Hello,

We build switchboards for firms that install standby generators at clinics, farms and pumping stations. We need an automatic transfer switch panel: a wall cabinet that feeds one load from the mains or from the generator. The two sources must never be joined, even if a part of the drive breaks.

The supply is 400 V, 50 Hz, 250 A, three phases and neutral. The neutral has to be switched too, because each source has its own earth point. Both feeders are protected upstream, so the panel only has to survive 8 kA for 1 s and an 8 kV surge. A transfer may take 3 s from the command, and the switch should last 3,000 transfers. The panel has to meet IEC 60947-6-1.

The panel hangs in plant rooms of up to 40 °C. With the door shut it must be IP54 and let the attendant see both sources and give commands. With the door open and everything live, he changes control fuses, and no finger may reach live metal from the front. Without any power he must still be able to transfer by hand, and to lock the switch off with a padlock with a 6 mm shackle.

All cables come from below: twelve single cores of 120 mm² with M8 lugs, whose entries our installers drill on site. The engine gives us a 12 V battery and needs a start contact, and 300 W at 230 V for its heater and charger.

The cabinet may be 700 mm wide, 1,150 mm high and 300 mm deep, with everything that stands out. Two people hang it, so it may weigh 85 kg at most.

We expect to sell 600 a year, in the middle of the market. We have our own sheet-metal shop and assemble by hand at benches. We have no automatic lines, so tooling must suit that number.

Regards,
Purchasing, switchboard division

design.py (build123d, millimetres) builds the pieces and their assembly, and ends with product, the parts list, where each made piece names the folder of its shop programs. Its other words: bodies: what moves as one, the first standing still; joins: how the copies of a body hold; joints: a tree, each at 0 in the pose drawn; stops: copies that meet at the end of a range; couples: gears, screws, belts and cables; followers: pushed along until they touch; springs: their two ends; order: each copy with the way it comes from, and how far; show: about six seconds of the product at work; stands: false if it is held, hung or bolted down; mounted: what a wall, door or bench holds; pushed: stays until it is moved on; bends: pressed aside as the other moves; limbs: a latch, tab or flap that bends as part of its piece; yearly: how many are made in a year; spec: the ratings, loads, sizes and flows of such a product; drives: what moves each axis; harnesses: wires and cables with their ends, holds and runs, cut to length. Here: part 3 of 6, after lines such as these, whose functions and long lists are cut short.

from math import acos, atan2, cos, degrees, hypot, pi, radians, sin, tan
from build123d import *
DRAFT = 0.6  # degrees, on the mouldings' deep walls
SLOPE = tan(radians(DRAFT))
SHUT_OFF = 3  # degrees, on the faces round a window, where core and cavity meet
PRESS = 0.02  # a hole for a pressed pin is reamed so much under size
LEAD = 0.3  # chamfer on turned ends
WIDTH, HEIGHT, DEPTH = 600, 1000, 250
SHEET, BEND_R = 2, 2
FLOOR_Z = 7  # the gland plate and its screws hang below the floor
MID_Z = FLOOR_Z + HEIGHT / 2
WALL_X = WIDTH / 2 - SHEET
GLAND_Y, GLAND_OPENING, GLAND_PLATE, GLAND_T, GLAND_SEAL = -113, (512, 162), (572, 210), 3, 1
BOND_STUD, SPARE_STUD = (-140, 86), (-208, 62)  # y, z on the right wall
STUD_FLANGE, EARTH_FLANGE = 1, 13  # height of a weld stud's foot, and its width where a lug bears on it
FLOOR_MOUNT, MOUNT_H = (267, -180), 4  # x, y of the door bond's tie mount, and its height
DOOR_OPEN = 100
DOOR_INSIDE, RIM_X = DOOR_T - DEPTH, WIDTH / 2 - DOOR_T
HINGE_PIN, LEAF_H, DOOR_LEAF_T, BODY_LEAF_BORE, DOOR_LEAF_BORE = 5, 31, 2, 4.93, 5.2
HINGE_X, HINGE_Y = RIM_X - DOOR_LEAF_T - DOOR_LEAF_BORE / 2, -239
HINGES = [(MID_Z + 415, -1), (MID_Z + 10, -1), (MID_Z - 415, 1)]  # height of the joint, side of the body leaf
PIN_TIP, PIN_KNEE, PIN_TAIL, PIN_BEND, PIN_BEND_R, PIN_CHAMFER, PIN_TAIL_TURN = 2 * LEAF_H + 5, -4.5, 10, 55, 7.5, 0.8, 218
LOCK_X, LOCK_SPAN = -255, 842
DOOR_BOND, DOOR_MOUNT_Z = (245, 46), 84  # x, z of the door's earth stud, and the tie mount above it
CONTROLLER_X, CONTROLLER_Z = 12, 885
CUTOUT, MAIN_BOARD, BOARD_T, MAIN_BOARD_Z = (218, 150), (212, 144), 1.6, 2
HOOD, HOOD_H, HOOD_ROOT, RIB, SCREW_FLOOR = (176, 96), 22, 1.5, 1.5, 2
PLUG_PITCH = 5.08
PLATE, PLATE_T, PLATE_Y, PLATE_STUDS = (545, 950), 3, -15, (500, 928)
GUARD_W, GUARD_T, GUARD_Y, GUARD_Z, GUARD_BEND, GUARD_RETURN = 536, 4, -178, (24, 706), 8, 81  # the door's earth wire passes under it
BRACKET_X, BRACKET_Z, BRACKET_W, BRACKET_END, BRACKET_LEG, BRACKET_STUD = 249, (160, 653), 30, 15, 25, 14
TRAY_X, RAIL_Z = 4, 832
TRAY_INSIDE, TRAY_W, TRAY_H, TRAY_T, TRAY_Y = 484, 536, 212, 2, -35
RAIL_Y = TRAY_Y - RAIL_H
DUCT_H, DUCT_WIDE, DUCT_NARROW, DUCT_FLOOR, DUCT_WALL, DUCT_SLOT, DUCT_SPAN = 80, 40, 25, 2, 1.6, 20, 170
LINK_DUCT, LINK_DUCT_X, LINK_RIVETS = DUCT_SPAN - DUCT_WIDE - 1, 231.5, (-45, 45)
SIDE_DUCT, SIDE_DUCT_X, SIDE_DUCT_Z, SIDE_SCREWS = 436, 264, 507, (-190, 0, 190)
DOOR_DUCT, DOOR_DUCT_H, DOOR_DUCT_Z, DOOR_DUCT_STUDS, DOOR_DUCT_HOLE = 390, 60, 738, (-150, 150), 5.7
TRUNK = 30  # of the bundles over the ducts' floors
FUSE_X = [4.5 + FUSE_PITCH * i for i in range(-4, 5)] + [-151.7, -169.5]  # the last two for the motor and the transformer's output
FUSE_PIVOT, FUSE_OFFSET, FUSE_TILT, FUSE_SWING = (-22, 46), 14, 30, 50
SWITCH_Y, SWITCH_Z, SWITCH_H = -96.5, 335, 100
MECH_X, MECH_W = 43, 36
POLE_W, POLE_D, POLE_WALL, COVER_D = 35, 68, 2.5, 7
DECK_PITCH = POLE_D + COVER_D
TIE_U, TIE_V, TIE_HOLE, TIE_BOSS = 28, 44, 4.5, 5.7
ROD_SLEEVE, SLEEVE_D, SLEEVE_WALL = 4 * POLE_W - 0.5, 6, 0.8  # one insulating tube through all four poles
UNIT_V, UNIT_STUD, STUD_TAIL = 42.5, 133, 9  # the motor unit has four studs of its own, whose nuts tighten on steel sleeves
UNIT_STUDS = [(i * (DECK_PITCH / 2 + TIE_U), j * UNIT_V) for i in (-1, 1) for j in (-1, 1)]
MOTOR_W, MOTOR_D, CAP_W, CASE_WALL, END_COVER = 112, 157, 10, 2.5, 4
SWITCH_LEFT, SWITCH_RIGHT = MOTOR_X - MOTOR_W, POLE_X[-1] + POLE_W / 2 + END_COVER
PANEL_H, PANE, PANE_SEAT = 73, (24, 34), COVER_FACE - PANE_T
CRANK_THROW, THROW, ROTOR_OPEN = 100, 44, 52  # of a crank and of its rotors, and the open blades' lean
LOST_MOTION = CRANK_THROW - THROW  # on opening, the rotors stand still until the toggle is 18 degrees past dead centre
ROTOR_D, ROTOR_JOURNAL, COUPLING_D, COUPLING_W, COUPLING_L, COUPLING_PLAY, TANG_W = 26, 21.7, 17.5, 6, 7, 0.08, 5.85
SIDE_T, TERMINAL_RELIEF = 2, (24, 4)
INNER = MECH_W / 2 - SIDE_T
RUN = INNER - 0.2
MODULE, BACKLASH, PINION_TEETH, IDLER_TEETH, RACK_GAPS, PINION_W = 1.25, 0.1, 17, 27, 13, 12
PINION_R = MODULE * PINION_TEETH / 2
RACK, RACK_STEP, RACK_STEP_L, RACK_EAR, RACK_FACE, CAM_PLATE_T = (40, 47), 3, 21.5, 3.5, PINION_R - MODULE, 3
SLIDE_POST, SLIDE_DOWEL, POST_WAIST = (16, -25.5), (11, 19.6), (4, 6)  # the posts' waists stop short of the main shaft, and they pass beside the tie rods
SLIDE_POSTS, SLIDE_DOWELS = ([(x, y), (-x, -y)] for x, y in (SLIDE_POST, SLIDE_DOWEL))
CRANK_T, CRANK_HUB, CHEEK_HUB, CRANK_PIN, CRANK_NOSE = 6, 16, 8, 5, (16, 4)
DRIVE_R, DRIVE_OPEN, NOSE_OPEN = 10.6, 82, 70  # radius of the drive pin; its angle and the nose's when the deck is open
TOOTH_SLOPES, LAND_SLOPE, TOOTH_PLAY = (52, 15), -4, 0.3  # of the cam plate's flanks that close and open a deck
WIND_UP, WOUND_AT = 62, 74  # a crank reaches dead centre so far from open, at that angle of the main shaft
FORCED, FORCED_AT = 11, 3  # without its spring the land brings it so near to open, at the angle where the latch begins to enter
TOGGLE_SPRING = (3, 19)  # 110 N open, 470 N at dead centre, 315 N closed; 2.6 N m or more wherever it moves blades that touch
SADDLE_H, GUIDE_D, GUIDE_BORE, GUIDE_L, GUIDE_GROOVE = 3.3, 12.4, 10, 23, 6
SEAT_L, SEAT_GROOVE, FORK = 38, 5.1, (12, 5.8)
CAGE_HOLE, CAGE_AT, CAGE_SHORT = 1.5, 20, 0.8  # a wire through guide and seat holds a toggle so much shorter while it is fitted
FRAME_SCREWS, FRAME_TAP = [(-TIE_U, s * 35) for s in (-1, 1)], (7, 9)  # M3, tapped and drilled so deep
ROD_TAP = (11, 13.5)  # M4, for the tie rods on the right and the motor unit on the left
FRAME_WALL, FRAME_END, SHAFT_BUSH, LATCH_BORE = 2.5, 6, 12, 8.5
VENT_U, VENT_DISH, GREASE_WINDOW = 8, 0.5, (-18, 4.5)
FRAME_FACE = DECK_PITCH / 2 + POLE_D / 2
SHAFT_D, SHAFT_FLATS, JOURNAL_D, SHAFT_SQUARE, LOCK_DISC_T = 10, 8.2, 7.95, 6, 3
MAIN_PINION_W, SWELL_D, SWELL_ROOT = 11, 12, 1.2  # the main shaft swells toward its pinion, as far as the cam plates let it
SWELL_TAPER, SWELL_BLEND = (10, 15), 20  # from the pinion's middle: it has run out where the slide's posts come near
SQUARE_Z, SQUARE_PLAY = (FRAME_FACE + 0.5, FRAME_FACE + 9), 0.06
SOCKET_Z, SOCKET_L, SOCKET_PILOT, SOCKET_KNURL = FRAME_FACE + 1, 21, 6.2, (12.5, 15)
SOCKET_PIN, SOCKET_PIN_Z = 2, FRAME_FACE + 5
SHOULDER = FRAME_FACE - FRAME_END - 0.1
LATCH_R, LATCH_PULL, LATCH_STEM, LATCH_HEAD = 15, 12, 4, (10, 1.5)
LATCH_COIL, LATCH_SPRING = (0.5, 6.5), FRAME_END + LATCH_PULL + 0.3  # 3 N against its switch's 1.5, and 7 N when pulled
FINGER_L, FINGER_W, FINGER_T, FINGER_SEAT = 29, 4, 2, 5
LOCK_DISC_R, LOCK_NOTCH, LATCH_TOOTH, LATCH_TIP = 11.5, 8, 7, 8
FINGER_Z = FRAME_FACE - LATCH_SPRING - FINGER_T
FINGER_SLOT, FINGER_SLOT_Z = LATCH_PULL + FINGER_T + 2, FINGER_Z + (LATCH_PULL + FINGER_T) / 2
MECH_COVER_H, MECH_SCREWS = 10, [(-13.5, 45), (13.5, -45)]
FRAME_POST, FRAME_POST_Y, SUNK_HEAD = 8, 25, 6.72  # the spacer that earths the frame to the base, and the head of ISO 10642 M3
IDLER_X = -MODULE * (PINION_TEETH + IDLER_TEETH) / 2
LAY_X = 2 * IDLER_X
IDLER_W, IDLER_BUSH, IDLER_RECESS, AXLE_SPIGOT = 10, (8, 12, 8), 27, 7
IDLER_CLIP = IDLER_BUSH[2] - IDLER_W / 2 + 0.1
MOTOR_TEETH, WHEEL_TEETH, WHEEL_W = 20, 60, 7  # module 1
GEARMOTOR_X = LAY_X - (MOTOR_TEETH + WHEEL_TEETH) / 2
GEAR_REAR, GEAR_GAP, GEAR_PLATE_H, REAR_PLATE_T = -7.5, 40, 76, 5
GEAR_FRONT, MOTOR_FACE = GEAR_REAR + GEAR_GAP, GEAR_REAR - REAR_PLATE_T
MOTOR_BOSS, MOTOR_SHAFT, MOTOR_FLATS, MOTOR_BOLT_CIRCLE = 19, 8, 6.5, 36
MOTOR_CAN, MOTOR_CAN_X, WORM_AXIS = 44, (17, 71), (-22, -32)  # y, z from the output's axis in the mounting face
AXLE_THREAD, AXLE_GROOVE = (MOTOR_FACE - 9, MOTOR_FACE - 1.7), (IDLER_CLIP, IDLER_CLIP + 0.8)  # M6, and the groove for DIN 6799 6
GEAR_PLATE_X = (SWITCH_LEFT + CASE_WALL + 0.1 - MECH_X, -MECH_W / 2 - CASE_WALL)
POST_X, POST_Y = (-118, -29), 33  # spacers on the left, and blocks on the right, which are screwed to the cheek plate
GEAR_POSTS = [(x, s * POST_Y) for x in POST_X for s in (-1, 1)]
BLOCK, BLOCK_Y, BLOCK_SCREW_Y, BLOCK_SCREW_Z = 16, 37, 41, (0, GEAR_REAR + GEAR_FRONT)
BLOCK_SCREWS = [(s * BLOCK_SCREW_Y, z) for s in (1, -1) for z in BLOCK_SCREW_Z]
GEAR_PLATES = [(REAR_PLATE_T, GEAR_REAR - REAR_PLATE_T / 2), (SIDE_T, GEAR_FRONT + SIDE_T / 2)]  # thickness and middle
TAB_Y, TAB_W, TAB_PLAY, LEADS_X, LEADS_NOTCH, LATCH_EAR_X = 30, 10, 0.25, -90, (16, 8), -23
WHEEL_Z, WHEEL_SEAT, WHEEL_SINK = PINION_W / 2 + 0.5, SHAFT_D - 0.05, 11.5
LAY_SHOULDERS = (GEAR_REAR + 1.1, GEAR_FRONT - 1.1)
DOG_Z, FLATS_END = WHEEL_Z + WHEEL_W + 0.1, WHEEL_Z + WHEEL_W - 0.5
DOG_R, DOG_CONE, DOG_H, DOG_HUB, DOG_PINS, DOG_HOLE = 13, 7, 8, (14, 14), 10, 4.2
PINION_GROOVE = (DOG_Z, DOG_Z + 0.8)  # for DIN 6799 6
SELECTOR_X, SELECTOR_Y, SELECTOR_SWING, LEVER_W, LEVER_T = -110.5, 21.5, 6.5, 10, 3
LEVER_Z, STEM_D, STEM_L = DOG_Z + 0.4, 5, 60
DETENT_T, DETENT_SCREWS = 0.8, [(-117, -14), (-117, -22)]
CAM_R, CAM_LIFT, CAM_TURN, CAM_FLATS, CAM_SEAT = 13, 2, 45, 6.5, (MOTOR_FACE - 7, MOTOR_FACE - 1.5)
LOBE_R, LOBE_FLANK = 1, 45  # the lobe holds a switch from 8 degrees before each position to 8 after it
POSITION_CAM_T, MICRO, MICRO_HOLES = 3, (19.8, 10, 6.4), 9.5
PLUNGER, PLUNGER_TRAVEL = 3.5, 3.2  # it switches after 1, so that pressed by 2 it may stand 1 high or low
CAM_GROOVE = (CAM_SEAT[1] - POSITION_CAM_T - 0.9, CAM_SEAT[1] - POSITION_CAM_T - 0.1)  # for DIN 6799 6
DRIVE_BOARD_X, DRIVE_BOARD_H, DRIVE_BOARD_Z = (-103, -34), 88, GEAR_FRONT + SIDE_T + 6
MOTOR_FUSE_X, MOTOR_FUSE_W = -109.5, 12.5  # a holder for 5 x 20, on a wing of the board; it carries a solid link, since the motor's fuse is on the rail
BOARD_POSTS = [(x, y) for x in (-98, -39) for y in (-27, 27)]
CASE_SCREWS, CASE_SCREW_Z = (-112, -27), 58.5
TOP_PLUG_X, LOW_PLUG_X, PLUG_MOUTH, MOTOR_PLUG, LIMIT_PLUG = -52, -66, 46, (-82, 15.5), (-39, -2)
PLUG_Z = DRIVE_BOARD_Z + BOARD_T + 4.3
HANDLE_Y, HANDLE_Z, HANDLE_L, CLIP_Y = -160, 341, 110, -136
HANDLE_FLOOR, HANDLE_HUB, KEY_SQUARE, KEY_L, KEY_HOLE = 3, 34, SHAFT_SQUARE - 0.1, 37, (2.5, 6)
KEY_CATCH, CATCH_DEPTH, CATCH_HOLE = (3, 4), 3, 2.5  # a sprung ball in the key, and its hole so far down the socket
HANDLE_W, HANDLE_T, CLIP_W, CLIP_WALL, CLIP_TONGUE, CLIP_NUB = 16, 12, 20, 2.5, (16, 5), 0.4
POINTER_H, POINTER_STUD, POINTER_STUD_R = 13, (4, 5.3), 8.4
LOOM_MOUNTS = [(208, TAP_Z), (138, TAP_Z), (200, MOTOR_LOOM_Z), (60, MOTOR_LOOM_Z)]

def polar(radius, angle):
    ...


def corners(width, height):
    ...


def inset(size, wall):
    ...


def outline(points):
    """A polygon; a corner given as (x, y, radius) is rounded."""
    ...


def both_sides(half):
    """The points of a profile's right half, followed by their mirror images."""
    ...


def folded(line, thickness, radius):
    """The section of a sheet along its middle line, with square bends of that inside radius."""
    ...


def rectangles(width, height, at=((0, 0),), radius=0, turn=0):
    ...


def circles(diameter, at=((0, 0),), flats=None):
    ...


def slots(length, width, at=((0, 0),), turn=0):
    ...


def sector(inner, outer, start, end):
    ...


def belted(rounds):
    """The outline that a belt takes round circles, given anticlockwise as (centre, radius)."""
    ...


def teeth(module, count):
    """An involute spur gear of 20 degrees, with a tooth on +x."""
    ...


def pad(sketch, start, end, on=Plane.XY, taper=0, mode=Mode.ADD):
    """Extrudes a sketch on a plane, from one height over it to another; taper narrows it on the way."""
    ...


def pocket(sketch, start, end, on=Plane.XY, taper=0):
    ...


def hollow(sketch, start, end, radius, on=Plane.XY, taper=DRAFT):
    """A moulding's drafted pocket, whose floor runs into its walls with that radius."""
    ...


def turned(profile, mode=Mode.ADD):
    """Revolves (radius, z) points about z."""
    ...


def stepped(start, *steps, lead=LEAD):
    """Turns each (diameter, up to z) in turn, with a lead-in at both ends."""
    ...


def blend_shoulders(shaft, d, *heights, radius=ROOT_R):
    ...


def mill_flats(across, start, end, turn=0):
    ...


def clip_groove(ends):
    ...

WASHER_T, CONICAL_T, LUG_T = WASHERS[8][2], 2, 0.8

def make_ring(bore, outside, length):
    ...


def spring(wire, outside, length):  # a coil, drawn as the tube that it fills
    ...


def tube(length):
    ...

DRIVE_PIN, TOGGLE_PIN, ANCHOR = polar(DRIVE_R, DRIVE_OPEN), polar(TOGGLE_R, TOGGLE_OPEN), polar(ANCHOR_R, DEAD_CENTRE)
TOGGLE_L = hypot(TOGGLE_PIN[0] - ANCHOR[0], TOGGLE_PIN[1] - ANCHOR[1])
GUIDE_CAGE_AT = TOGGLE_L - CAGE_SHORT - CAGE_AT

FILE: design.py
def make_mechanism_frame():
    """An extruded C round one deck's crank; its end wall carries the main shaft."""
    u, v, inside, boss = POLE_D / 2, SWITCH_H / 2, SWITCH_H / 2 - FRAME_WALL, FRAME_SCREWS[1][1] - 3.5
    with BuildPart() as frame:
        half = [(-u, v, 0.5), (u - 1, v), (u, v - FRAME_WALL / 2), (u - 1, inside), (4.5 - TIE_U, inside, 1), (4.5 - TIE_U, boss, 3), (FRAME_END - u, boss, 1)]
        pad(outline(half + [(p[0], -p[1], *p[2:]) for p in reversed(half)]), -INNER, INNER)
        for s, rods_v in ((-1, UNIT_V), (1, TIE_V)):
            for d, deep in zip((4, 3.3), ROD_TAP):
                pocket(circles(d, [(-TIE_U, -rods_v), (-TIE_U, rods_v)]), s * INNER, s * (INNER - deep))
            pocket(circles(3, FRAME_SCREWS), s * INNER, s * (INNER - FRAME_TAP[0]))
            pocket(circles(2.5, FRAME_SCREWS), s * INNER, s * (INNER - FRAME_TAP[1]))
        pocket(circles(SHAFT_BUSH), -u, FRAME_END - u, Plane.YZ)
        pocket(circles(LATCH_BORE, [(LATCH_R, 0)]), -u, FRAME_END - u, Plane.YZ)
        pocket(circles(3, [(y, x) for x, y in MECH_SCREWS] + [(-FRAME_POST_Y, 0)]), -u, FRAME_END - u, Plane.YZ)
        pocket(slots(8, 3.4, [(VENT_U, -3), (VENT_U, 3)]), -v, v, Plane.XZ)
        pocket(rectangles(8, 7, [GREASE_WINDOW], 1.7), -v, v, Plane.XZ)
        for s in (-1, 1):
            pocket(slots(22, 13, [(VENT_U, 0)]), s * v, s * (v - VENT_DISH), Plane.XZ)
    return frame.part


def make_frame_filler():
    u, t = COVER_D / 2, FRAME_WALL / 2
    with BuildPart() as filler:
        pad(outline(both_sides([(u + 1, -t), (u, 0), (u + 1, t)])), -INNER, INNER)
    return filler.part


def make_main_shaft(journal=JOURNAL_D):
    """Its pinion is cut on it, where idler and rack both bend it the same way; local z points forward, to the square for the handle's socket."""
    seat, face, lead, (crest, foot) = SHOULDER - LOCK_DISC_T, MAIN_PINION_W / 2, 0.5, SWELL_TAPER

    def half(end):
        return [(SWELL_D / 2, crest), (SHAFT_D / 2, foot, SWELL_BLEND), (SHAFT_D / 2, SHOULDER), (journal / 2, SHOULDER), (journal / 2, end - lead), (journal / 2 - lead, end), (0, end)]

    with BuildPart() as shaft:
        turned(half(SQUARE_Z[1]) + [(p[0], -p[1], *p[2:]) for p in reversed(half(FRAME_FACE))])
        pad(teeth(MODULE, PINION_TEETH), -face, face)
        blend_shoulders(shaft, SWELL_D, -face, face, radius=SWELL_ROOT)
        mill_flats(SHAFT_FLATS, seat, SHOULDER)
        for turn in (0, 90):
            mill_flats(SHAFT_SQUARE - SQUARE_PLAY, *SQUARE_Z, turn)
        pocket(circles(SOCKET_PIN, [(0, SOCKET_PIN_Z)]), -SHAFT_D, SHAFT_D, Plane.YZ)
    return shaft.part


def make_lock_disc():
    with BuildPart() as disc:
        pad(circles(2 * LOCK_DISC_R), 0, LOCK_DISC_T)
        pocket(circles(SHAFT_D + 0.2, flats=SHAFT_FLATS + 0.15), 0, LOCK_DISC_T)
        pocket(rectangles(LOCK_NOTCH, 2 * (LATCH_R - LATCH_TIP + 0.5), [(0, LATCH_R)], 0.5), 0, LOCK_DISC_T)
    return disc.part


def make_rack():
    """While one deck is closed, its edge bars the nose of the other deck's crank; the steps let the noses by."""
    pitch, flank = pi * MODULE, tan(radians(20))
    wide, narrow = pitch / 4 + BACKLASH / 2 + MODULE * flank, pitch / 4 + BACKLASH / 2 - 1.25 * MODULE * flank
    x, y, ear, tip = RACK[0] / 2, RACK[1] / 2, SLIDE_POST[0] - RACK_EAR, SLIDE_POST[1] - RACK_EAR
    with BuildPart() as rack:
        step = [(x, -RACK_STEP_L, 0.5), (x - RACK_STEP, 1 - RACK_STEP_L, 3.2), (x - RACK_STEP, -1, 3.2), (x, 0, 0.5)]
        half = [(ear, -y, 3.2), (ear, tip, 1), (x, tip, 3), *step, (x, y, 1)]
        pad(outline(half + [(-u, -v, r) for u, v, r in half]), RACK_FACE, RUN)
        with BuildSketch(Plane.YZ), GridLocations(pitch, 0, RACK_GAPS, 1):
            add(outline(both_sides([(wide, RACK_FACE), (narrow, RACK_FACE + 2.25 * MODULE)])))
        extrude(amount=RACK[0], both=True, mode=Mode.SUBTRACT)
        pocket(circles(4 - PRESS, SLIDE_POSTS + SLIDE_DOWELS), RACK_FACE, RUN)
    return rack.part


def flank(angle, slope, side, *xs, play=0):
    """Heights at xs of a cam's flank that touches the drive pin at that angle, from above (side 1) or below."""
    x0, y0 = polar(DRIVE_R, angle)
    return [y0 + side * (CRANK_PIN / 2 / cos(radians(slope)) + play) + (x - x0) * tan(radians(slope)) for x in xs]


def make_cam_plate():
    """Its tooth winds the toggle over dead centre to close the deck, its land to open it; the notch between them lets the crank fly ahead.
    At position 0 both toggles hold the slide by the teeth. The land parts the blades without the spring, and welded ones keep the slide from 0."""
    reach, root, back = CRANK_PIN / 2 + 0.1, DRIVE_R + CRANK_PIN / 2 + 0.5, DECK_PITCH / 2 - PINION_W / 2 - 0.5
    tip, edge = DRIVE_PIN[0] - reach, DRIVE_PIN[0] + reach
    steep = flank(DRIVE_OPEN, TOOTH_SLOPES[0], 1, tip, root, play=TOOTH_PLAY)
    shallow = flank(DRIVE_OPEN - WIND_UP, TOOTH_SLOPES[1], 1, tip, root, play=PINION_R * radians(WOUND_AT))
    land = flank(DRIVE_OPEN - FORCED, LAND_SLOPE, -1, root, edge, play=-PINION_R * radians(FORCED_AT))
    share = (shallow[0] - steep[0]) / (shallow[0] - steep[0] + steep[1] - shallow[1])
    knee = (tip + share * (root - tip), steep[0] + share * (steep[1] - steep[0]), 8)
    end, top, ear = RACK[1] / 2, RACK_EAR - SLIDE_POST[1], DECK_PITCH / 2 - SLIDE_POST[0] + RACK_EAR
    with BuildPart() as cam:
        pad(outline([(back, -end, 1), (back, end, 1), (ear, end, 1), (ear, top, 3), (6, top, 1), (tip, 20, 1), (tip, steep[0], 0.3), knee, (root, shallow[1], 2.6),
                     (root, land[0], 2.6), (edge, land[1], 0.5), (edge, 0, 1), (20, -5, 2.6), (20, -end, 1)]), 0, CAM_PLATE_T)
        pocket(circles(4 - PRESS, [(DECK_PITCH / 2 - x, -y) for x, y in (SLIDE_POST, SLIDE_DOWEL)]), 0, CAM_PLATE_T)
    return cam.part


def make_slide_post():
    """Pressed through cam plate and rack; both its ends run in the side plates."""
    end = MECH_W / 2 - 0.2
    with BuildPart() as post:
        stepped(-end, (3.96, -RUN), (6, -POST_WAIST[1] / 2), (POST_WAIST[0], POST_WAIST[1] / 2), (6, RACK_FACE - CAM_PLATE_T), (4.01, RUN), (3.96, end))
    return post.part


def make_crank():
    """Its hub ends in a flat tang, which drives the rotors; z = 0 is its inner face."""
    hub, (nose, nose_r) = CRANK_HUB - 0.08, CRANK_NOSE
    with BuildPart() as crank:
        pad(belted([((0, 0), 10), (TOGGLE_PIN, 5), (polar(nose, NOSE_OPEN), nose_r), (DRIVE_PIN, 5)]), 0, CRANK_T)
        pad(circles(hub), CRANK_T, CRANK_T + SIDE_T)
        pad(circles(hub, flats=TANG_W).rotate(Axis.Z, ROTOR_OPEN + LOST_MOTION), CRANK_T + SIDE_T, CRANK_T + SIDE_T + COUPLING_L - 0.5)
        pocket(circles(CRANK_PIN - PRESS, [DRIVE_PIN, TOGGLE_PIN]), 0, CRANK_T)
    return crank.part


def make_crank_cheek():
    with BuildPart() as cheek:
        pad(belted([((0, 0), 6), (TOGGLE_PIN, 5)]), 0, -CRANK_T)
        pad(circles(CHEEK_HUB - 0.08), -CRANK_T, -CRANK_T - SIDE_T)
        pocket(circles(CRANK_PIN - PRESS, [TOGGLE_PIN]), 0, -CRANK_T)
    return cheek.part


def saddle(groove, *shank):
    """A spring's plate, whose groove along y lies on a pin at the origin; shank: its (radius, z) points from the plate on."""
    r = TOGGLE_SPRING[1] / 2
    turned([(0, 0), (6.5, 0), (r, 2), (r, SADDLE_H), (GUIDE_D / 2, SADDLE_H), *shank, (0, shank[-1][1])])
    pocket(circles(groove, [(0, (CRANK_PIN - groove) / 2)]), -r, r, Plane.XZ)


def make_toggle_guide():
    """On the toggle pin; its tube guides the spring."""
    r = GUIDE_D / 2
    with BuildPart() as guide:
        saddle(GUIDE_GROOVE, (r, GUIDE_L - 1), (r - 1, GUIDE_L))
        pocket(circles(GUIDE_BORE), 0, GUIDE_L)
        pocket(circles(CAGE_HOLE, [(0, GUIDE_CAGE_AT)]), -r, r, Plane.XZ)
    return guide.part


def make_toggle_seat():
    """On the anchor pin; its stem slides in the guide, and ends in a fork over the toggle pin."""
    r, spigot = (GUIDE_BORE - 0.08) / 2, SADDLE_H + 2.5
    with BuildPart() as seat:
        saddle(SEAT_GROOVE, (GUIDE_D / 2, spigot), (r, spigot), (r, SEAT_L - LEAD), (r - LEAD, SEAT_L))
        pocket(rectangles(FORK[1], 2 * FORK[0], [(0, SEAT_L)], CRANK_PIN / 2), -GUIDE_BORE, GUIDE_BORE, Plane.XZ)
        pocket(circles(CAGE_HOLE, [(0, CAGE_AT)]), -GUIDE_BORE, GUIDE_BORE, Plane.XZ)
    return seat.part


def make_toggle_spring():
    return spring(*TOGGLE_SPRING, TOGGLE_L - 2 * SADDLE_H)


LATCH_FLOOR, LATCH_H = 2.5, 13  # the floor of the cover's well, and the latch on it
LATCH_SEAT = LATCH_STEM - 0.03
SHACKLE, SHACKLE_HOLE = Plane((8, 9.3, 5.3), z_dir=(-1, 0, 0)), 6.5  # a 1/4 inch shackle passes beside the socket and rests on the pointer


def make_mechanism_cover():
    """A round well takes the pointer and the padlock latch; local z points forward."""
    with BuildPart() as cover:
        pad(rectangles(MECH_W - 0.2, SWITCH_H), 0, COVER_D, taper=DRAFT)
        pad(rectangles(MECH_W - 0.4, PANEL_H), COVER_D, MECH_COVER_H)
        pocket(rectangles(MECH_W - 4.6, SWITCH_H - 4.4, radius=1), 0, COVER_D - 2.5, taper=DRAFT)  # its inside
        hollow(rectangles(MECH_W - 5, PANEL_H - 5, radius=1), COVER_D - 2.5, MECH_COVER_H - 2.5, 0.7)
        pad(circles(37, flats=MECH_W - 2), MECH_COVER_H - 2.5, 0, taper=2)
        pad(circles(13, [(0, LATCH_R)]), MECH_COVER_H - 2.5, 0, taper=2)
        pad(rectangles(8, 8, MECH_SCREWS, 2), COVER_D - 2.5, 0, taper=DRAFT)
        pocket(circles(33), MECH_COVER_H, LATCH_FLOOR, taper=DRAFT)
        pocket(circles(9, [(0, LATCH_R)]), MECH_COVER_H, LATCH_FLOOR, taper=DRAFT)
        pocket(circles(13), 0, LATCH_FLOOR)
        pocket(circles(4.2, [(0, LATCH_R)]), 0, LATCH_FLOOR)
        pocket(circles(3.5, MECH_SCREWS), 0, COVER_D, taper=DRAFT)
        pocket(circles(6.2, MECH_SCREWS), COVER_D - 2.4, COVER_D)
        pocket(rectangles(6, 5, [(0, -44)]), COVER_D - 1.5, COVER_D)
        pocket(rectangles(7, 5, [(0, -17)]), MECH_COVER_H - 1, MECH_COVER_H)
    return cover.part


def make_handle_socket():
    with BuildPart() as socket:
        stepped(0, (12, SOCKET_L))
        pocket(circles(SOCKET_PILOT), 0, SOCKET_L)
        pocket(rectangles(SHAFT_SQUARE, SHAFT_SQUARE), 0, SOCKET_L)
        pocket(circles(SOCKET_PIN + 0.2, [(0, SOCKET_PIN_Z - SOCKET_Z)]), -SHAFT_D, SHAFT_D, Plane.YZ)
        pocket(circles(CATCH_HOLE, [(0, SOCKET_L - CATCH_DEPTH)]), -SHAFT_D, SHAFT_D, Plane.YZ)
    return socket.part


def make_pointer():
    """A cup pressed on the socket's knurl; its stud shows the shaft's position, and lets the handle on one way round only."""
    with BuildPart() as pointer:
        turned([(6.06, 0), (7.3, 0), (7.5, 11), (9.3, 11), (9.5, 0), (11, 0), (10.8, POINTER_H, 1), (5.96, POINTER_H), (5.96, 10.1)])
        pad(circles(POINTER_STUD[0], [(-POINTER_STUD_R, 0)]), POINTER_H - 1, POINTER_H + POINTER_STUD[1], taper=DRAFT)
    return pointer.part


def make_padlock_latch(reamed=True):
    """Pulled out, it bares the hole for a padlock's shackle."""
    with BuildPart() as latch:
        pad(sector(11.4, 16.2, 72, 172), 0, LATCH_H, taper=1)
        pad(circles(7.4, [(0, LATCH_R)]), 0, LATCH_H, taper=1)
        pocket(circles(2.8, [(0, LATCH_R)]), 0, LATCH_H, taper=DRAFT)
        if reamed:
            pocket(circles(LATCH_SEAT, [(0, LATCH_R)]), 0, LATCH_H)
        pocket(circles(SHACKLE_HOLE), 0, 28, SHACKLE)
    return latch.part


def make_latch_stem():  # its head draws the finger
    shoulder = -LATCH_SPRING - FINGER_T
    with BuildPart() as stem:
        stepped(shoulder - LATCH_HEAD[1], (LATCH_HEAD[0], shoulder), (FINGER_SEAT + PRESS, -LATCH_SPRING), (LATCH_STEM, LATCH_H))
    return stem.part


def make_latch_finger():
    """Slides between the side plates, and its tooth enters the lock disc. Its long tab reaches into the motor unit: the motor runs only while it holds the switch there down."""
    tab, low, tip = FINGER_W / 2, LOCK_DISC_R + 0.5 - LATCH_R, LATCH_TIP - LATCH_R
    with BuildPart() as finger:
        pad(outline(both_sides([(LATCH_TOOTH / 2, tip, 0.5), (LATCH_TOOTH / 2, low, 0.5), (RUN, low), (RUN, 9, 1)])), 0, FINGER_T)
        pad(outline([(-FINGER_L, -tab, 1), (RUN + SIDE_T, -tab, 0.5), (RUN + SIDE_T, tab, 0.5), (-FINGER_L, tab, 1)]), 0, FINGER_T)
        Hole((FINGER_SEAT - PRESS) / 2)
    return finger.part


def make_latch_spring():
    return spring(*LATCH_COIL, LATCH_SPRING)


NUB_X = CLIP_Y - HANDLE_Y + 8  # along the stored handle
NUB_RAMP = tan(radians(60))


def nub(x, tip, height):
    """The section of the clip's nub, or of its groove in the handle."""
    return outline([(x, tip, 0.5), (x + height * NUB_RAMP, tip + height), (x - height * NUB_RAMP, tip + height)])


def handle_ramp():
    return outline([(HANDLE_L - 18, 0), (HANDLE_L + 2, 0), (HANDLE_L + 2, 2 * CAM_LIFT)])


def make_handle():
    """Moulded over its key; local z is the shaft's axis. The skirt goes over the pointer and ends just before the padlock latch, which bars it when pulled."""
    cored = HANDLE_HUB - HANDLE_FLOOR
    with BuildPart() as handle:
        pad(slots(HANDLE_L + 8, HANDLE_W, [(HANDLE_L / 2 - 4, 0)]), 0, HANDLE_T, taper=DRAFT)
        turned([(0, 0), (14, 0), (13.8, 18), (13, 22), (12.8, 40), (11.4, 40), (11.2, HANDLE_HUB), (0, HANDLE_HUB)])
        hollow(outline([(14, -5, 1), (HANDLE_L - 3, -5, 4.5), (HANDLE_L - 3, 5, 4.5), (14, 5, 1)]), 0, 9, 0.7)  # coring and ribs
        pad(rectangles(RIB, 12, [(x, 0) for x in (37, 60, 83)]), 9, 1, taper=DRAFT)
        turned([(6, 0), (10.8, 0), (10.2, cored), (6.4, cored)], Mode.SUBTRACT)
        for turn in (45, 135):
            pad(rectangles(24, 2, turn=turn), cored, 1, taper=DRAFT)
        pad(sector(POINTER_STUD_R - 1, POINTER_STUD_R + 1, 20, 340), HANDLE_HUB, HANDLE_HUB + POINTER_STUD[1] - 0.3, taper=DRAFT)  # its gap takes the pointer's stud
        pocket(nub(NUB_X, HANDLE_T - CLIP_NUB - 0.1, 1), -HANDLE_W, HANDLE_W, Plane.XZ)
        pocket(handle_ramp(), -HANDLE_W, HANDLE_W, Plane.XZ)  # rides onto the switch that senses the stored handle
        with Locations((0, 0, HANDLE_FLOOR)):
            add(make_handle_key(), mode=Mode.SUBTRACT)
    return handle.part


CATCH_SEAT = Pos(KEY_SQUARE / 2, 0, HANDLE_HUB + CATCH_DEPTH - HANDLE_FLOOR) * Rot(0, 90, 0)


def make_handle_key(catch=True):
    """The handle's plastic runs through its cross hole."""
    with BuildPart() as key:
        pad(rectangles(KEY_SQUARE, KEY_SQUARE), 0, KEY_L)
        pocket(circles(KEY_HOLE[0], [(0, KEY_HOLE[1])]), -KEY_SQUARE, KEY_SQUARE, Plane.YZ)
        if catch:
            pocket(circles(KEY_CATCH[0] - PRESS), 0, -KEY_SQUARE, Plane(CATCH_SEAT))
    return key.part


def make_key_catch():
    """A smooth spring plunger."""
    with BuildPart() as catch:
        pad(circles(KEY_CATCH[0]), -KEY_CATCH[1], 0)
        with Locations((0, 0, -0.5)):
            Sphere(1.2)
    return catch.part


CLIP_SCREWS = [(4, -16), (4, 16)]


def clip_saddle():
    """The saddle from the side; above the clip's base its ends lean."""
    top = HANDLE_T + 0.1 + CLIP_WALL
    return outline(both_sides([(CLIP_W / 2, 0), (CLIP_W / 2, CLIP_WALL), (CLIP_W / 2 - (top - CLIP_WALL) * tan(radians(SHUT_OFF)), top)]))


def make_handle_clip():
    """A saddle for the stored handle, with two pockets for spare fuses below it; the nub on its sprung tongue lets the handle go at 20 N."""
    (length, width), roof, top = CLIP_TONGUE, HANDLE_T + 0.1, HANDLE_T + 0.1 + CLIP_WALL
    with BuildPart() as clip:
        pad(rectangles(CLIP_W + 4, 21.4), 0, top, taper=DRAFT)
        pad(clip_saddle(), -HANDLE_W, HANDLE_W, Plane.XZ, mode=Mode.INTERSECT)
        pad(rectangles(CLIP_W, 74, [(0, -15)], 2), 0, CLIP_WALL)
        pad(rectangles(CLIP_W, 30, [(0, -37)], 2), 0, 10, taper=DRAFT)
        pocket(rectangles(CLIP_W + 4, HANDLE_W + 0.3), 0, roof, taper=DRAFT)
        pocket(slots(2 * length, 1.5, [(-CLIP_W / 2, s * (width + 1.5) / 2) for s in (-1, 1)]), roof, top)
        pad(nub(CLIP_Y - HANDLE_Y - NUB_X, HANDLE_T - CLIP_NUB - 0.1, 0.8), -width / 2, width / 2, Plane.XZ)
        hollow(rectangles(16, 12, [(0, -44), (0, -30)], 1), 10, CLIP_WALL, 0.7)
        pocket(circles(3.2, CLIP_SCREWS), 0, CLIP_WALL)
    return clip.part


# ---------------------------------------------------------------- motor unit

CASE, CASE_MOUTH, CASE_LIP = (SWITCH_H, MOTOR_D), SWITCH_LEFT + CAP_W - MECH_X, 1.3
HANDLE_SWITCH = Pos(CASE_MOUTH - CAP_W + PLUNGER - CAM_LIFT, HANDLE_Z - SWITCH_Z - HANDLE_W / 2 + 1.5, GEAR_REAR) * Rot(0, 0, 90)  # under the stored handle's lower rim


def case_top(x):
    """Height of the motor case's drafted top over its middle."""
    return SWITCH_H / 2 - (x - CASE_MOUTH) * SLOPE


def make_motor_case():
    """A tub, open to the left."""
    right, top, front = -MECH_W / 2, SWITCH_H / 2, MOTOR_D / 2
    with BuildPart() as case:
        side = [(top, -front, 2), (top, front - 0.6, 2), (PANEL_H / 2, front - 0.6), (PANEL_H / 2 - 1, front + 0.6)]
        pad(outline(both_sides(side)), CASE_MOUTH, right, Plane.YZ, DRAFT)
        hollow(rectangles(*inset(CASE, CASE_WALL), radius=2), CASE_MOUTH, right - CASE_WALL, 0.7, Plane.YZ)
        pocket(rectangles(*inset(CASE, CASE_LIP - 0.1), radius=2), CASE_MOUTH, CASE_MOUTH + 2.2, Plane.YZ)  # for the cap's lip
        frame = rectangles(BLOCK_Y + BLOCK / 2 - TAB_Y + TAB_W / 2 + 0.3, GEAR_FRONT + SIDE_T - MOTOR_FACE + 0.3,
                           [(s * (BLOCK_Y + BLOCK / 2 + TAB_Y - TAB_W / 2) / 2, (GEAR_FRONT + SIDE_T + MOTOR_FACE) / 2) for s in (-1, 1)])
        toggle_pins = rectangles(13, 30, [(-11.5 * s, s * DECK_PITCH / 2) for s in (-1, 1)], 3)
        for opening in (circles(SLEEVE_D + 0.2, [(v, u) for u, v in UNIT_STUDS]), rectangles(37, PINION_W, radius=1), rectangles(FINGER_W + 2, FINGER_SLOT, [(LATCH_R, FINGER_SLOT_Z)], 1),
                        frame, toggle_pins):
            pocket(opening, right - CASE_WALL, right, Plane.YZ)
        pocket(slots(19, 9.4, [(SELECTOR_X + 0.2, SELECTOR_Y - 4.7)], 90), front - 5, front + 1)
        pocket(rectangles(28, 17, [(TOP_PLUG_X, PLUG_Z)]), 5 - top, -top, Plane.XZ)
        pocket(rectangles(45, 17, [(LOW_PLUG_X, PLUG_Z)]), top - 5, top, Plane.XZ)
        pocket(circles(MOTOR_FUSE_W, [(MOTOR_FUSE_X, DRIVE_BOARD_Z + BOARD_T + MOTOR_FUSE_W / 2)]), top - 5, top, Plane.XZ)  # over the board's solid link
        pocket(rectangles(76, 17, [(-68, PLUG_Z)]), 1.6 - top, -top, Plane.XZ)
        pocket(circles(14, [(-95, -12)]), 0.8 - top, -top, Plane.XZ)
        for x in CASE_SCREWS:
            pocket(rectangles(7, 12, [(x, -4)]), 0.5 - case_top(x), -top, Plane.XZ)
        pocket(rectangles(5, 6, [(CASE_SCREWS[0] + 2, 20)]), 0.5 - case_top(CASE_SCREWS[0]), -top, Plane.XZ)
        pocket(rectangles(6, 8, [(-88, front), (-52, front)]), 1.8 - top, -top, Plane.XZ)
        for x in CASE_SCREWS:
            with Locations(Location((x, case_top(x), CASE_SCREW_Z), (-90, 0, 0))):
                CounterSinkHole(3.4 / 2, SUNK_HEAD / 2, 5, 90)
    return case.part

def make_end_cap():
    """Its lip locates it in the case, and its ribs hold the edges of the gear plates."""
    outside, sleeves = CASE_MOUTH - CAP_W, [(v, u) for u, v in UNIT_STUDS]
    floor = outside + CASE_WALL
    with BuildPart() as cap:
        pad(rectangles(*CASE, radius=2), CASE_MOUTH, outside, Plane.YZ, DRAFT)
        fillet(cap.edges().group_by(Axis.X)[0], 1.2)
        pad(rectangles(*inset(CASE, CASE_LIP), radius=2), CASE_MOUTH, CASE_MOUTH + 2, Plane.YZ)  # its inside
        hollow(rectangles(*inset(CASE, CASE_LIP + RIB), radius=1), CASE_MOUTH + 2, floor, 0.7, Plane.YZ)
        pad(circles(SLEEVE_D + 5, sleeves), floor, CASE_MOUTH - 0.5, Plane.YZ, DRAFT)
        for thick, z in GEAR_PLATES:
            pad(rectangles(GEAR_PLATE_H + 3.2, thick + 3.2, [(0, z)]), floor, floor + 3, Plane.YZ)
            pocket(rectangles(GEAR_PLATE_H + 0.2, thick + 0.2, [(0, z)]), floor, floor + 3, Plane.YZ)
        _, y, z = (HANDLE_SWITCH * Pos(0, 0, MICRO[2] / 2)).position
        pocket(rectangles(MICRO[0] + 0.6, MICRO[2] + 0.6, [(y, z)]), floor + 3, outside, Plane.YZ, DRAFT)
        screws = [(HANDLE_Z - SWITCH_Z + v, SWITCH_Y - CLIP_Y + u) for u, v in CLIP_SCREWS]
        pad(circles(6.5, screws), floor, floor + 5, Plane.YZ, DRAFT)
        pocket(circles(2.4, screws), outside, floor + 5, Plane.YZ, DRAFT)
        pocket(circles(SLEEVE_D + 0.5, sleeves), CASE_MOUTH, outside, Plane.YZ, 1)
    return cap.part


def make_case_sleeve():
    """As long as case and cap, which it keeps out of the stud's clamp."""
    return tube(MOTOR_W)


MOTOR_SCREWS = [(GEARMOTOR_X + x, y) for x, y in (polar(MOTOR_BOLT_CIRCLE / 2, 90 + 120 * k) for k in range(3))]
CAM_SWITCHES = [Pos(LAY_X, 0) * Rot(0, 0, turn) * Pos(0, -CAM_R - PLUNGER) for turn in (180 + CAM_TURN, 90 + CAM_TURN, CAM_TURN)]  # I, 0, II; a switch's plunger points along its y
SELECTOR_DROP = (IDLER_X - SELECTOR_X) * sin(radians(SELECTOR_SWING))
SELECTOR_SWITCH = Pos(SELECTOR_X + 0.5, SELECTOR_Y - SELECTOR_DROP - 2.5 - PLUNGER + CAM_LIFT)
LATCH_SWITCH = Plane((LATCH_EAR_X, LATCH_R, FINGER_Z - PLUNGER + CAM_LIFT), (0, -1, 0), (-1, 0, 0)).location
MICRO_SCREWS = [Pos(s * MICRO_HOLES / 2, -7.5) for s in (-1, 1)]


def gear_plate(thickness):
    left, right = GEAR_PLATE_X
    with BuildPart() as plate:
        pad(rectangles(right - left, GEAR_PLATE_H, [((left + right) / 2, 0)]), 0, thickness)
        pad(rectangles(2 * (CASE_WALL + SIDE_T), TAB_W, [(right, TAB_Y)]), 0, thickness)
        for d, places in ((4.5, GEAR_POSTS), (10, [(LAY_X, 0)]), (4, [(IDLER_X, SELECTOR_Y)])):
            with Locations(*places):
                Hole(d / 2)
    return plate.part


def make_gear_block():
    """Spaces the gear plates, and stands through the case's wall on the cheek plate."""
    with BuildPart() as block:
        pad(rectangles(BLOCK, BLOCK, [(-(MECH_W + BLOCK) / 2, BLOCK_Y)]), GEAR_REAR, GEAR_FRONT)
        for end, inward in ((GEAR_REAR, 1), (GEAR_FRONT, -1)):
            for d, deep in zip((4, 3.3), ROD_TAP):
                pocket(circles(d, [(POST_X[1], POST_Y)]), end, end + inward * deep)
        pocket(circles(TIE_HOLE, BLOCK_SCREWS[:2]), -MECH_W / 2, -MECH_W / 2 - BLOCK, Plane.YZ)
    return block.part


def make_rear_gear_plate():
    """Thick enough to carry the idler's stub axle; the leads pass its notch."""
    taps = [switch * screw for switch in (*CAM_SWITCHES, Pos(0, 0, -GEAR_REAR) * HANDLE_SWITCH) for screw in MICRO_SCREWS]
    with BuildPart() as plate:
        add(gear_plate(REAR_PLATE_T))
        pocket(rectangles(LEADS_NOTCH[0], 2 * LEADS_NOTCH[1], [(LEADS_X, GEAR_PLATE_H / 2)], 4), 0, REAR_PLATE_T)
        for d, places in ((MOTOR_BOSS + 0.1, [(GEARMOTOR_X, 0)]), (AXLE_SPIGOT, [(IDLER_X, 0)]), (4.5, MOTOR_SCREWS), (2, taps)):
            with Locations(*places):
                Hole(d / 2)
    return plate.part


def make_front_gear_plate():
    """Two ears fold forward under the case's top and take its screws, a third carries the latch's switch; the slot's ends stop the selector."""
    reach, arm = CASE_SCREW_Z - GEAR_FRONT, IDLER_X - SELECTOR_X
    ear, taps = LATCH_EAR_X + SIDE_T / 2, [(at.Y, at.Z - GEAR_FRONT) for at in ((LATCH_SWITCH * screw).position for screw in MICRO_SCREWS)]
    with BuildPart() as plate:
        add(gear_plate(SIDE_T))
        for x in CASE_SCREWS:
            y = case_top(x + 5) - CASE_WALL - SIDE_T / 2
            pad(folded([(GEAR_PLATE_H / 2, SIDE_T / 2), (y, SIDE_T / 2), (y, reach + 4)], SIDE_T, BEND_R), x - 5, x + 5, Plane.YZ)
            pocket(circles(3, [(x, reach)]), 0, -SWITCH_H, Plane.XZ)
        pocket(rectangles(10, 16, [(ear, 8)]), 0, SIDE_T)
        pad(folded([(ear - 5, SIDE_T / 2), (ear, SIDE_T / 2), (ear, 7)], SIDE_T, BEND_R), -2, -14, Plane.XZ)
        pad(outline([(2, 7), (23, 7, 1), (23, 15, 1), (2, 15, 1)]), LATCH_EAR_X, LATCH_EAR_X + SIDE_T, Plane.YZ)
        pocket(circles(2, taps), LATCH_EAR_X, LATCH_EAR_X + SIDE_T, Plane.YZ)
        with BuildSketch(), Locations((IDLER_X, SELECTOR_Y)):
            half = SELECTOR_SWING / 2 - degrees(0.3 / arm)
            SlotArc(Edge.make_three_point_arc(*[polar(arm, 180 + SELECTOR_SWING / 2 + k * half) for k in (-1, 0, 1)]), 5.6)
        extrude(amount=SIDE_T, mode=Mode.SUBTRACT)
        pocket(circles(3, BOARD_POSTS + DETENT_SCREWS), 0, SIDE_T)
        pocket(circles(2, [SELECTOR_SWITCH * screw for screw in MICRO_SCREWS]), 0, SIDE_T)
    return plate.part


def make_gearmotor():
    """Its can lies across the output. Three legs stand on the rear plate, and the boss brings a ball bearing up to the pinion."""
    (y, z), nose, legs = WORM_AXIS, WHEEL_Z - 1.5 - MOTOR_FACE, [(x - GEARMOTOR_X, y) for x, y in MOTOR_SCREWS]
    with BuildPart() as motor:
        turned([(0, z - 12), (24, z - 12, 3), (24, z + 12, 1), (MOTOR_BOSS / 2, z + 12), (MOTOR_BOSS / 2, nose), (0, nose)])
        pad(circles(8, legs), z + 12, 0)
        pad(circles(16, [(y, z)]), -23, MOTOR_CAN_X[0], Plane.YZ)
        pad(circles(MOTOR_CAN, [(y, z)]), *MOTOR_CAN_X, Plane.YZ)
        pocket(circles(MOTOR_SHAFT + 0.1), -6, nose)
        pocket(circles(4, legs), -8, 0)
    return motor.part


def make_gearmotor_shaft():
    end = PINION_GROOVE[1] + 1.2 - MOTOR_FACE
    with BuildPart() as shaft:
        stepped(-5.9, (MOTOR_SHAFT, end))
        mill_flats(MOTOR_FLATS, WHEEL_Z - 1 - MOTOR_FACE, end)
        clip_groove([z - MOTOR_FACE for z in PINION_GROOVE])
    return shaft.part


def make_motor_pinion():
    """Slides onto the shaft's flats, where a clip keeps it."""
    with BuildPart() as pinion:
        pad(teeth(1, MOTOR_TEETH), -1, WHEEL_W)
        pocket(circles(MOTOR_SHAFT + 0.04, flats=MOTOR_FLATS + 0.04), -1, WHEEL_W)
    return pinion.part


def make_clutch_wheel():
    """Free on the lay shaft; the clutch's pins drop into two of its holes."""
    with BuildPart() as wheel:
        pad(teeth(1, WHEEL_TEETH).rotate(Axis.Z, 180 / WHEEL_TEETH), 0, WHEEL_W)
        with Locations(Rot(180, 0, 0)):
            CounterSinkHole(SHAFT_D / 2, WHEEL_SINK / 2, counter_sink_angle=90)
        with PolarLocations(DOG_PINS, 6):
            Hole(DOG_HOLE / 2)
    return wheel.part


def make_lay_shaft(journal=JOURNAL_D):
    """Its pinion is cut on it; the long flats drive the clutch, the short ones the position cam."""
    rear, front = LAY_SHOULDERS
    with BuildPart() as shaft:
        stepped(CAM_SEAT[0], (journal, rear), (14, WHEEL_Z), (WHEEL_SEAT, front), (journal, GEAR_FRONT + 3))
        pad(teeth(MODULE, PINION_TEETH), -PINION_W / 2, PINION_W / 2)
        blend_shoulders(shaft, journal, rear)
        blend_shoulders(shaft, WHEEL_SEAT, WHEEL_Z)
        mill_flats(SHAFT_FLATS, FLATS_END, front)
        mill_flats(CAM_FLATS, *CAM_SEAT)
        clip_groove(CAM_GROOVE)
    return shaft.part


def make_clutch_sleeve():
    """Slides on the lay shaft's flats; the selector's lever lifts it by its cone, and its long hub keeps it from cocking."""
    with BuildPart() as sleeve:
        turned([(0, 0), (DOG_R, 0), (DOG_R + DOG_CONE, DOG_CONE), (DOG_R + DOG_CONE, DOG_H), (0, DOG_H)])
        pad(circles(DOG_HUB[0]), DOG_H, DOG_HUB[1])
        pocket(circles(SHAFT_D + 0.1, flats=SHAFT_FLATS + 0.15), 0, DOG_HUB[1])
        with PolarLocations(DOG_PINS, 2):
            Hole((4 - PRESS) / 2)
    return sleeve.part


CLUTCH_COIL, CLUTCH_SPRING = (0.9, 17), GEAR_FRONT - DOG_Z - DOG_H


def make_clutch_spring():
    return spring(*CLUTCH_COIL, CLUTCH_SPRING)


def make_idler():
    with BuildPart() as idler:
        pad(teeth(MODULE, IDLER_TEETH), -IDLER_W / 2, IDLER_W / 2)
        with Locations((0, 0, IDLER_W / 2)):
            CounterBoreHole(IDLER_BUSH[1] / 2, IDLER_RECESS / 2, IDLER_W / 2 - IDLER_CLIP + 0.1)
    return idler.part


def make_idler_axle():
    """A stub that ends under the clutch wheel; a nut draws its collar onto the rear plate."""
    with BuildPart() as axle:
        stepped(AXLE_THREAD[0], (6, AXLE_THREAD[1]), (4.6, MOTOR_FACE + 0.3), (AXLE_SPIGOT - 0.05, GEAR_REAR), (14, -IDLER_W / 2), (JOURNAL_D, PINION_W / 2), lead=0.6)
        clip_groove(AXLE_GROOVE)
    return axle.part


def make_e_clip():
    with BuildPart() as clip:
        add(make_ring(6, 12, 0.7))
        pocket(rectangles(6, 5.2, [(3, 0)]), 0, 0.7)
    return clip.part


def make_position_cam():
    apex, foot = CAM_R + CAM_LIFT + LOBE_R / cos(radians(LOBE_FLANK)) - LOBE_R, CAM_R - CAM_LIFT
    half = (apex - foot) / tan(radians(LOBE_FLANK))
    with BuildPart() as cam:
        with BuildSketch():
            Circle(CAM_R)
            add(outline([(foot, -half), (apex, 0, LOBE_R), (foot, half)]).rotate(Axis.Z, CAM_TURN))
        extrude(amount=POSITION_CAM_T)
        pocket(circles(JOURNAL_D - 0.08, flats=CAM_FLATS - 0.08), 0, POSITION_CAM_T)
    return cam.part


def make_microswitch():
    """The origin is in the face that the plunger comes out of."""
    length, height, thick = MICRO
    with BuildPart() as body:
        pad(rectangles(length, height, [(0, -height / 2)], 0.5), 0, thick)
        pocket(circles(2.3, MICRO_SCREWS), 0, thick)
        pocket(rectangles(3.2, 6), 1.6, thick - 1.6)
        pocket(rectangles(5.2, 1 + PLUNGER_TRAVEL, [(0, -3.5 - PLUNGER_TRAVEL / 2)]), 1.6, thick - 1.6)
    return body.part


def make_microswitch_plunger():
    with BuildPart() as plunger:
        pad(outline(both_sides([(2.5, -4), (2.5, -3), (1.5, -3), (1.5, PLUNGER, 1.4)])), 1.7, MICRO[2] - 1.7)
    return plunger.part


def make_selector_lever():
    arm = IDLER_X - SELECTOR_X
    with BuildPart() as lever:
        pad(slots(arm + LEVER_W, LEVER_W, [(-arm / 2, 0)]), 0, LEVER_T)
        pocket(circles(5 - PRESS), 0, LEVER_T)
        pocket(circles(STEM_D + 0.1, [(-arm, 0)]), 0, LEVER_T)
    return lever.part


def make_selector_stem():
    """Welded into the lever from the rear, and knurled for the knob."""
    with BuildPart() as stem:
        stepped(0, (STEM_D, STEM_L), lead=0.5)
    return stem.part


def make_selector_pivot():
    """The lever is pressed on from the rear, against its shoulder."""
    with BuildPart() as pivot:
        stepped(MOTOR_FACE, (3.94, GEAR_REAR + 0.1), (4.9, LEVER_Z), (5 + PRESS, LEVER_Z + LEVER_T), (6, GEAR_FRONT - 0.1), (3.94, GEAR_FRONT + SIDE_T))
    return pivot.part


def make_selector_knob():
    """z = 0 is just clear of the case's front; its socket reaches in through the slot."""
    mouth, ceiling = -12, 7
    with BuildPart() as knob:
        pad(rectangles(11.5, 23, [(0, -4.5)], 1.5), 0, 9, taper=2)
        fillet(knob.edges().group_by(Axis.Z)[-1], 0.8)
        pad(rectangles(9, 3.5, [(0, 4)], 0.8), 9, 9.8)
        pocket(rectangles(8, 19.5, [(0, -4.5)], 1), 0, ceiling, taper=2)
        pad(circles(8.4), ceiling, mouth, taper=DRAFT)
        turned([(0, mouth), (2.9, mouth), (2.46, mouth + 0.8), (2.46, mouth + 6.5), (2.1, mouth + 6.5), (1.9, ceiling), (0, ceiling)], Mode.SUBTRACT)
    return knob.part


def make_detent_spring():
    """A tapered finger, drawn free: the flanks of its nose press the selector's stem against either stop."""
    root, half = DETENT_SCREWS[0][0], SELECTOR_SWING / 2
    midway = Pos(IDLER_X, SELECTOR_Y) * Rot(0, 0, half) * Pos((SELECTOR_X - IDLER_X) * cos(radians(half)), 0)
    nose = [tuple((midway * Pos(x, y)).position)[:2] + (radius,) for x, y, radius in ((-2.5, -4.9, 0.5), (-1.5, -3.2, 0.5), (-1.2, 0, 2), (-1.5, 3.2, 0.5), (-2.5, 4.9, 0.5))]
    with BuildPart() as finger:
        pad(outline([(root - 4, -26, 1), (root + 4, -26, 1), (root + 4, -10, 1), (root + 1.3, -10, 1), (root + 0.6, nose[0][1], 1), *nose,
                     (root - 0.6, nose[-1][1], 1), (root - 0.6, nose[0][1]), (root - 1.3, -10, 1), (root - 4, -10, 1)]), 0, DETENT_T)
        pocket(circles(3.2, DETENT_SCREWS), 0, DETENT_T)
    return finger.part


def make_drive_board():
    (left, right), top, wing = DRIVE_BOARD_X, DRIVE_BOARD_H / 2, MOTOR_FUSE_X - 5
    with BuildPart() as board:
        pad(outline([(wing, -top, 1), (right, -top, 1), (right, top, 1), (left + 24, top, 1), (left + 24, top - 11, 2), (left, top - 11, 1),  # the leads pass the notch
                     (left, 0, 2), (wing, 0, 1)]), 0, BOARD_T)
        pocket(circles(3.2, BOARD_POSTS), 0, BOARD_T)
    return board.part


def make_signal_header():
    """A 5.08 pitch socket; its mouth is at z = 12."""
    with BuildPart() as header:
        pad(rectangles(5 * PLUG_PITCH + 2, 8.6), 0, 12)
        pocket(rectangles(5 * PLUG_PITCH + 0.2, 6.6), 4, 12)
    return header.part


def make_signal_plug():
    """Five ways at 5.08, for remote position signals; z = 0 is its socket's mouth."""
    ways = [(PLUG_PITCH * (k - 2), 0) for k in range(5)]
    with BuildPart() as plug:
        pad(rectangles(5 * PLUG_PITCH + 0.2, 6.6), -8, 0)
        pad(outline([(-7.5, 0), (7.5, 0), (7.5, 10), (-4, 10), (-7.5, 7)]), -2.5 * PLUG_PITCH, 2.5 * PLUG_PITCH, Plane.YZ)
        pocket(rectangles(3.4, 4.5, [(x, 2) for x, _ in ways]), 4, 10)
        pocket(circles(3.4, [(x, 4) for x, _ in ways]), 5.5, 7.5, Plane.XZ)
    return plug.part


# ---------------------------------------------------------------- places

FLIP = Rot(0, 180, 0)


def front(x, y, z):
    """Local x to the right, y up, z toward the viewer."""
    return Location((x, y, z), (90, 0, 0))


def right(x, y, z):
    """Local x to the rear, y up, z to the right."""
    return Pos(x, y, z) * Plane.YZ.location


def lift(places, z):
    return [place * Pos(0, 0, z) for place in places]


def flip(places, z=0):
    return [place * Pos(0, 0, z) * FLIP for place in places]


def spread(place, spots, z=0):
    return [place * Pos(x, y, z) for x, y in spots]


SWING = Pos(HINGE_X, HINGE_Y) * Rot(0, 0, DOOR_OPEN) * Pos(-HINGE_X, -HINGE_Y)


def on_door(x, z):
    return SWING * front(x, -DEPTH, z)


def in_door(x, z):
    return SWING * front(x, DOOR_INSIDE, z) * FLIP


def on_tray(x, up, out=TRUNK):
    return [x, TRAY_Y - out, RAIL_Z + up]


GLAND = Pos(0, GLAND_Y, FLOOR_Z) * FLIP
PLATE_NUTS = spread(front(0, PLATE_Y, MID_Z), corners(*PLATE_STUDS))
BRACKETS = [front(s * BRACKET_X, GUARD_Y, z) * Rot(0, 0, 90 - 90 * s) for s in (-1, 1) for z in BRACKET_Z]
BRACKET_STUDS = [place * Pos(WALL_X - BRACKET_X, 0, BRACKET_STUD) * Rot(0, -90, 0) for place in BRACKETS]
BOND_STUDS = [right(WALL_X, *BOND_STUD) * FLIP, in_door(*DOOR_BOND)]
SPARE_STUD_AT = right(WALL_X, *SPARE_STUD) * FLIP
BOND_LUGS = [stud * Pos(0, 0, STUD_FLANGE) * Rot(0, 0, turn) for stud, turn in zip(BOND_STUDS, (-90, 90))]
BOND_WASHERS = lift(BOND_LUGS, LUG_T) + lift([SPARE_STUD_AT], STUD_FLANGE)
TIE_MOUNTS = [Pos(*FLOOR_MOUNT, FLOOR_Z + SHEET), in_door(DOOR_BOND[0], DOOR_MOUNT_Z)] + [front(x, PLATE_Y, z) * Rot(0, 0, -90) for x, z in LOOM_MOUNTS]
HINGE_PINS = [Pos(HINGE_X, HINGE_Y, z + side * LEAF_H) * Rot(0, 0, PIN_TAIL_TURN) * Rot(90 + 90 * side, 0, 0) for z, side in HINGES]
LOCKS = [on_door(LOCK_X, MID_Z + s * LOCK_SPAN / 2) for s in (1, -1)]
CONTROLLER = on_door(CONTROLLER_X, CONTROLLER_Z)
KEY_Z = MAIN_BOARD_Z + BOARD_T
DOOR_DUCT_AT = in_door(0, DOOR_DUCT_Z)
DUCT_STUDS = spread(DOOR_DUCT_AT, [(x, 0) for x in DOOR_DUCT_STUDS])

TRAY = front(TRAY_X, TRAY_Y, RAIL_Z)
CROSS_DUCTS = spread(TRAY, [(0, DUCT_SPAN / 2), (0, -DUCT_SPAN / 2)])
LINK_DUCT_AT = front(LINK_DUCT_X, TRAY_Y, RAIL_Z) * Rot(0, 0, 90)
SIDE_DUCT_AT = front(SIDE_DUCT_X, PLATE_Y, SIDE_DUCT_Z) * Rot(0, 0, 90)
CARRIERS = [front(x, RAIL_Y, RAIL_Z) * Pos(0, *FUSE_PIVOT) for x in FUSE_X]
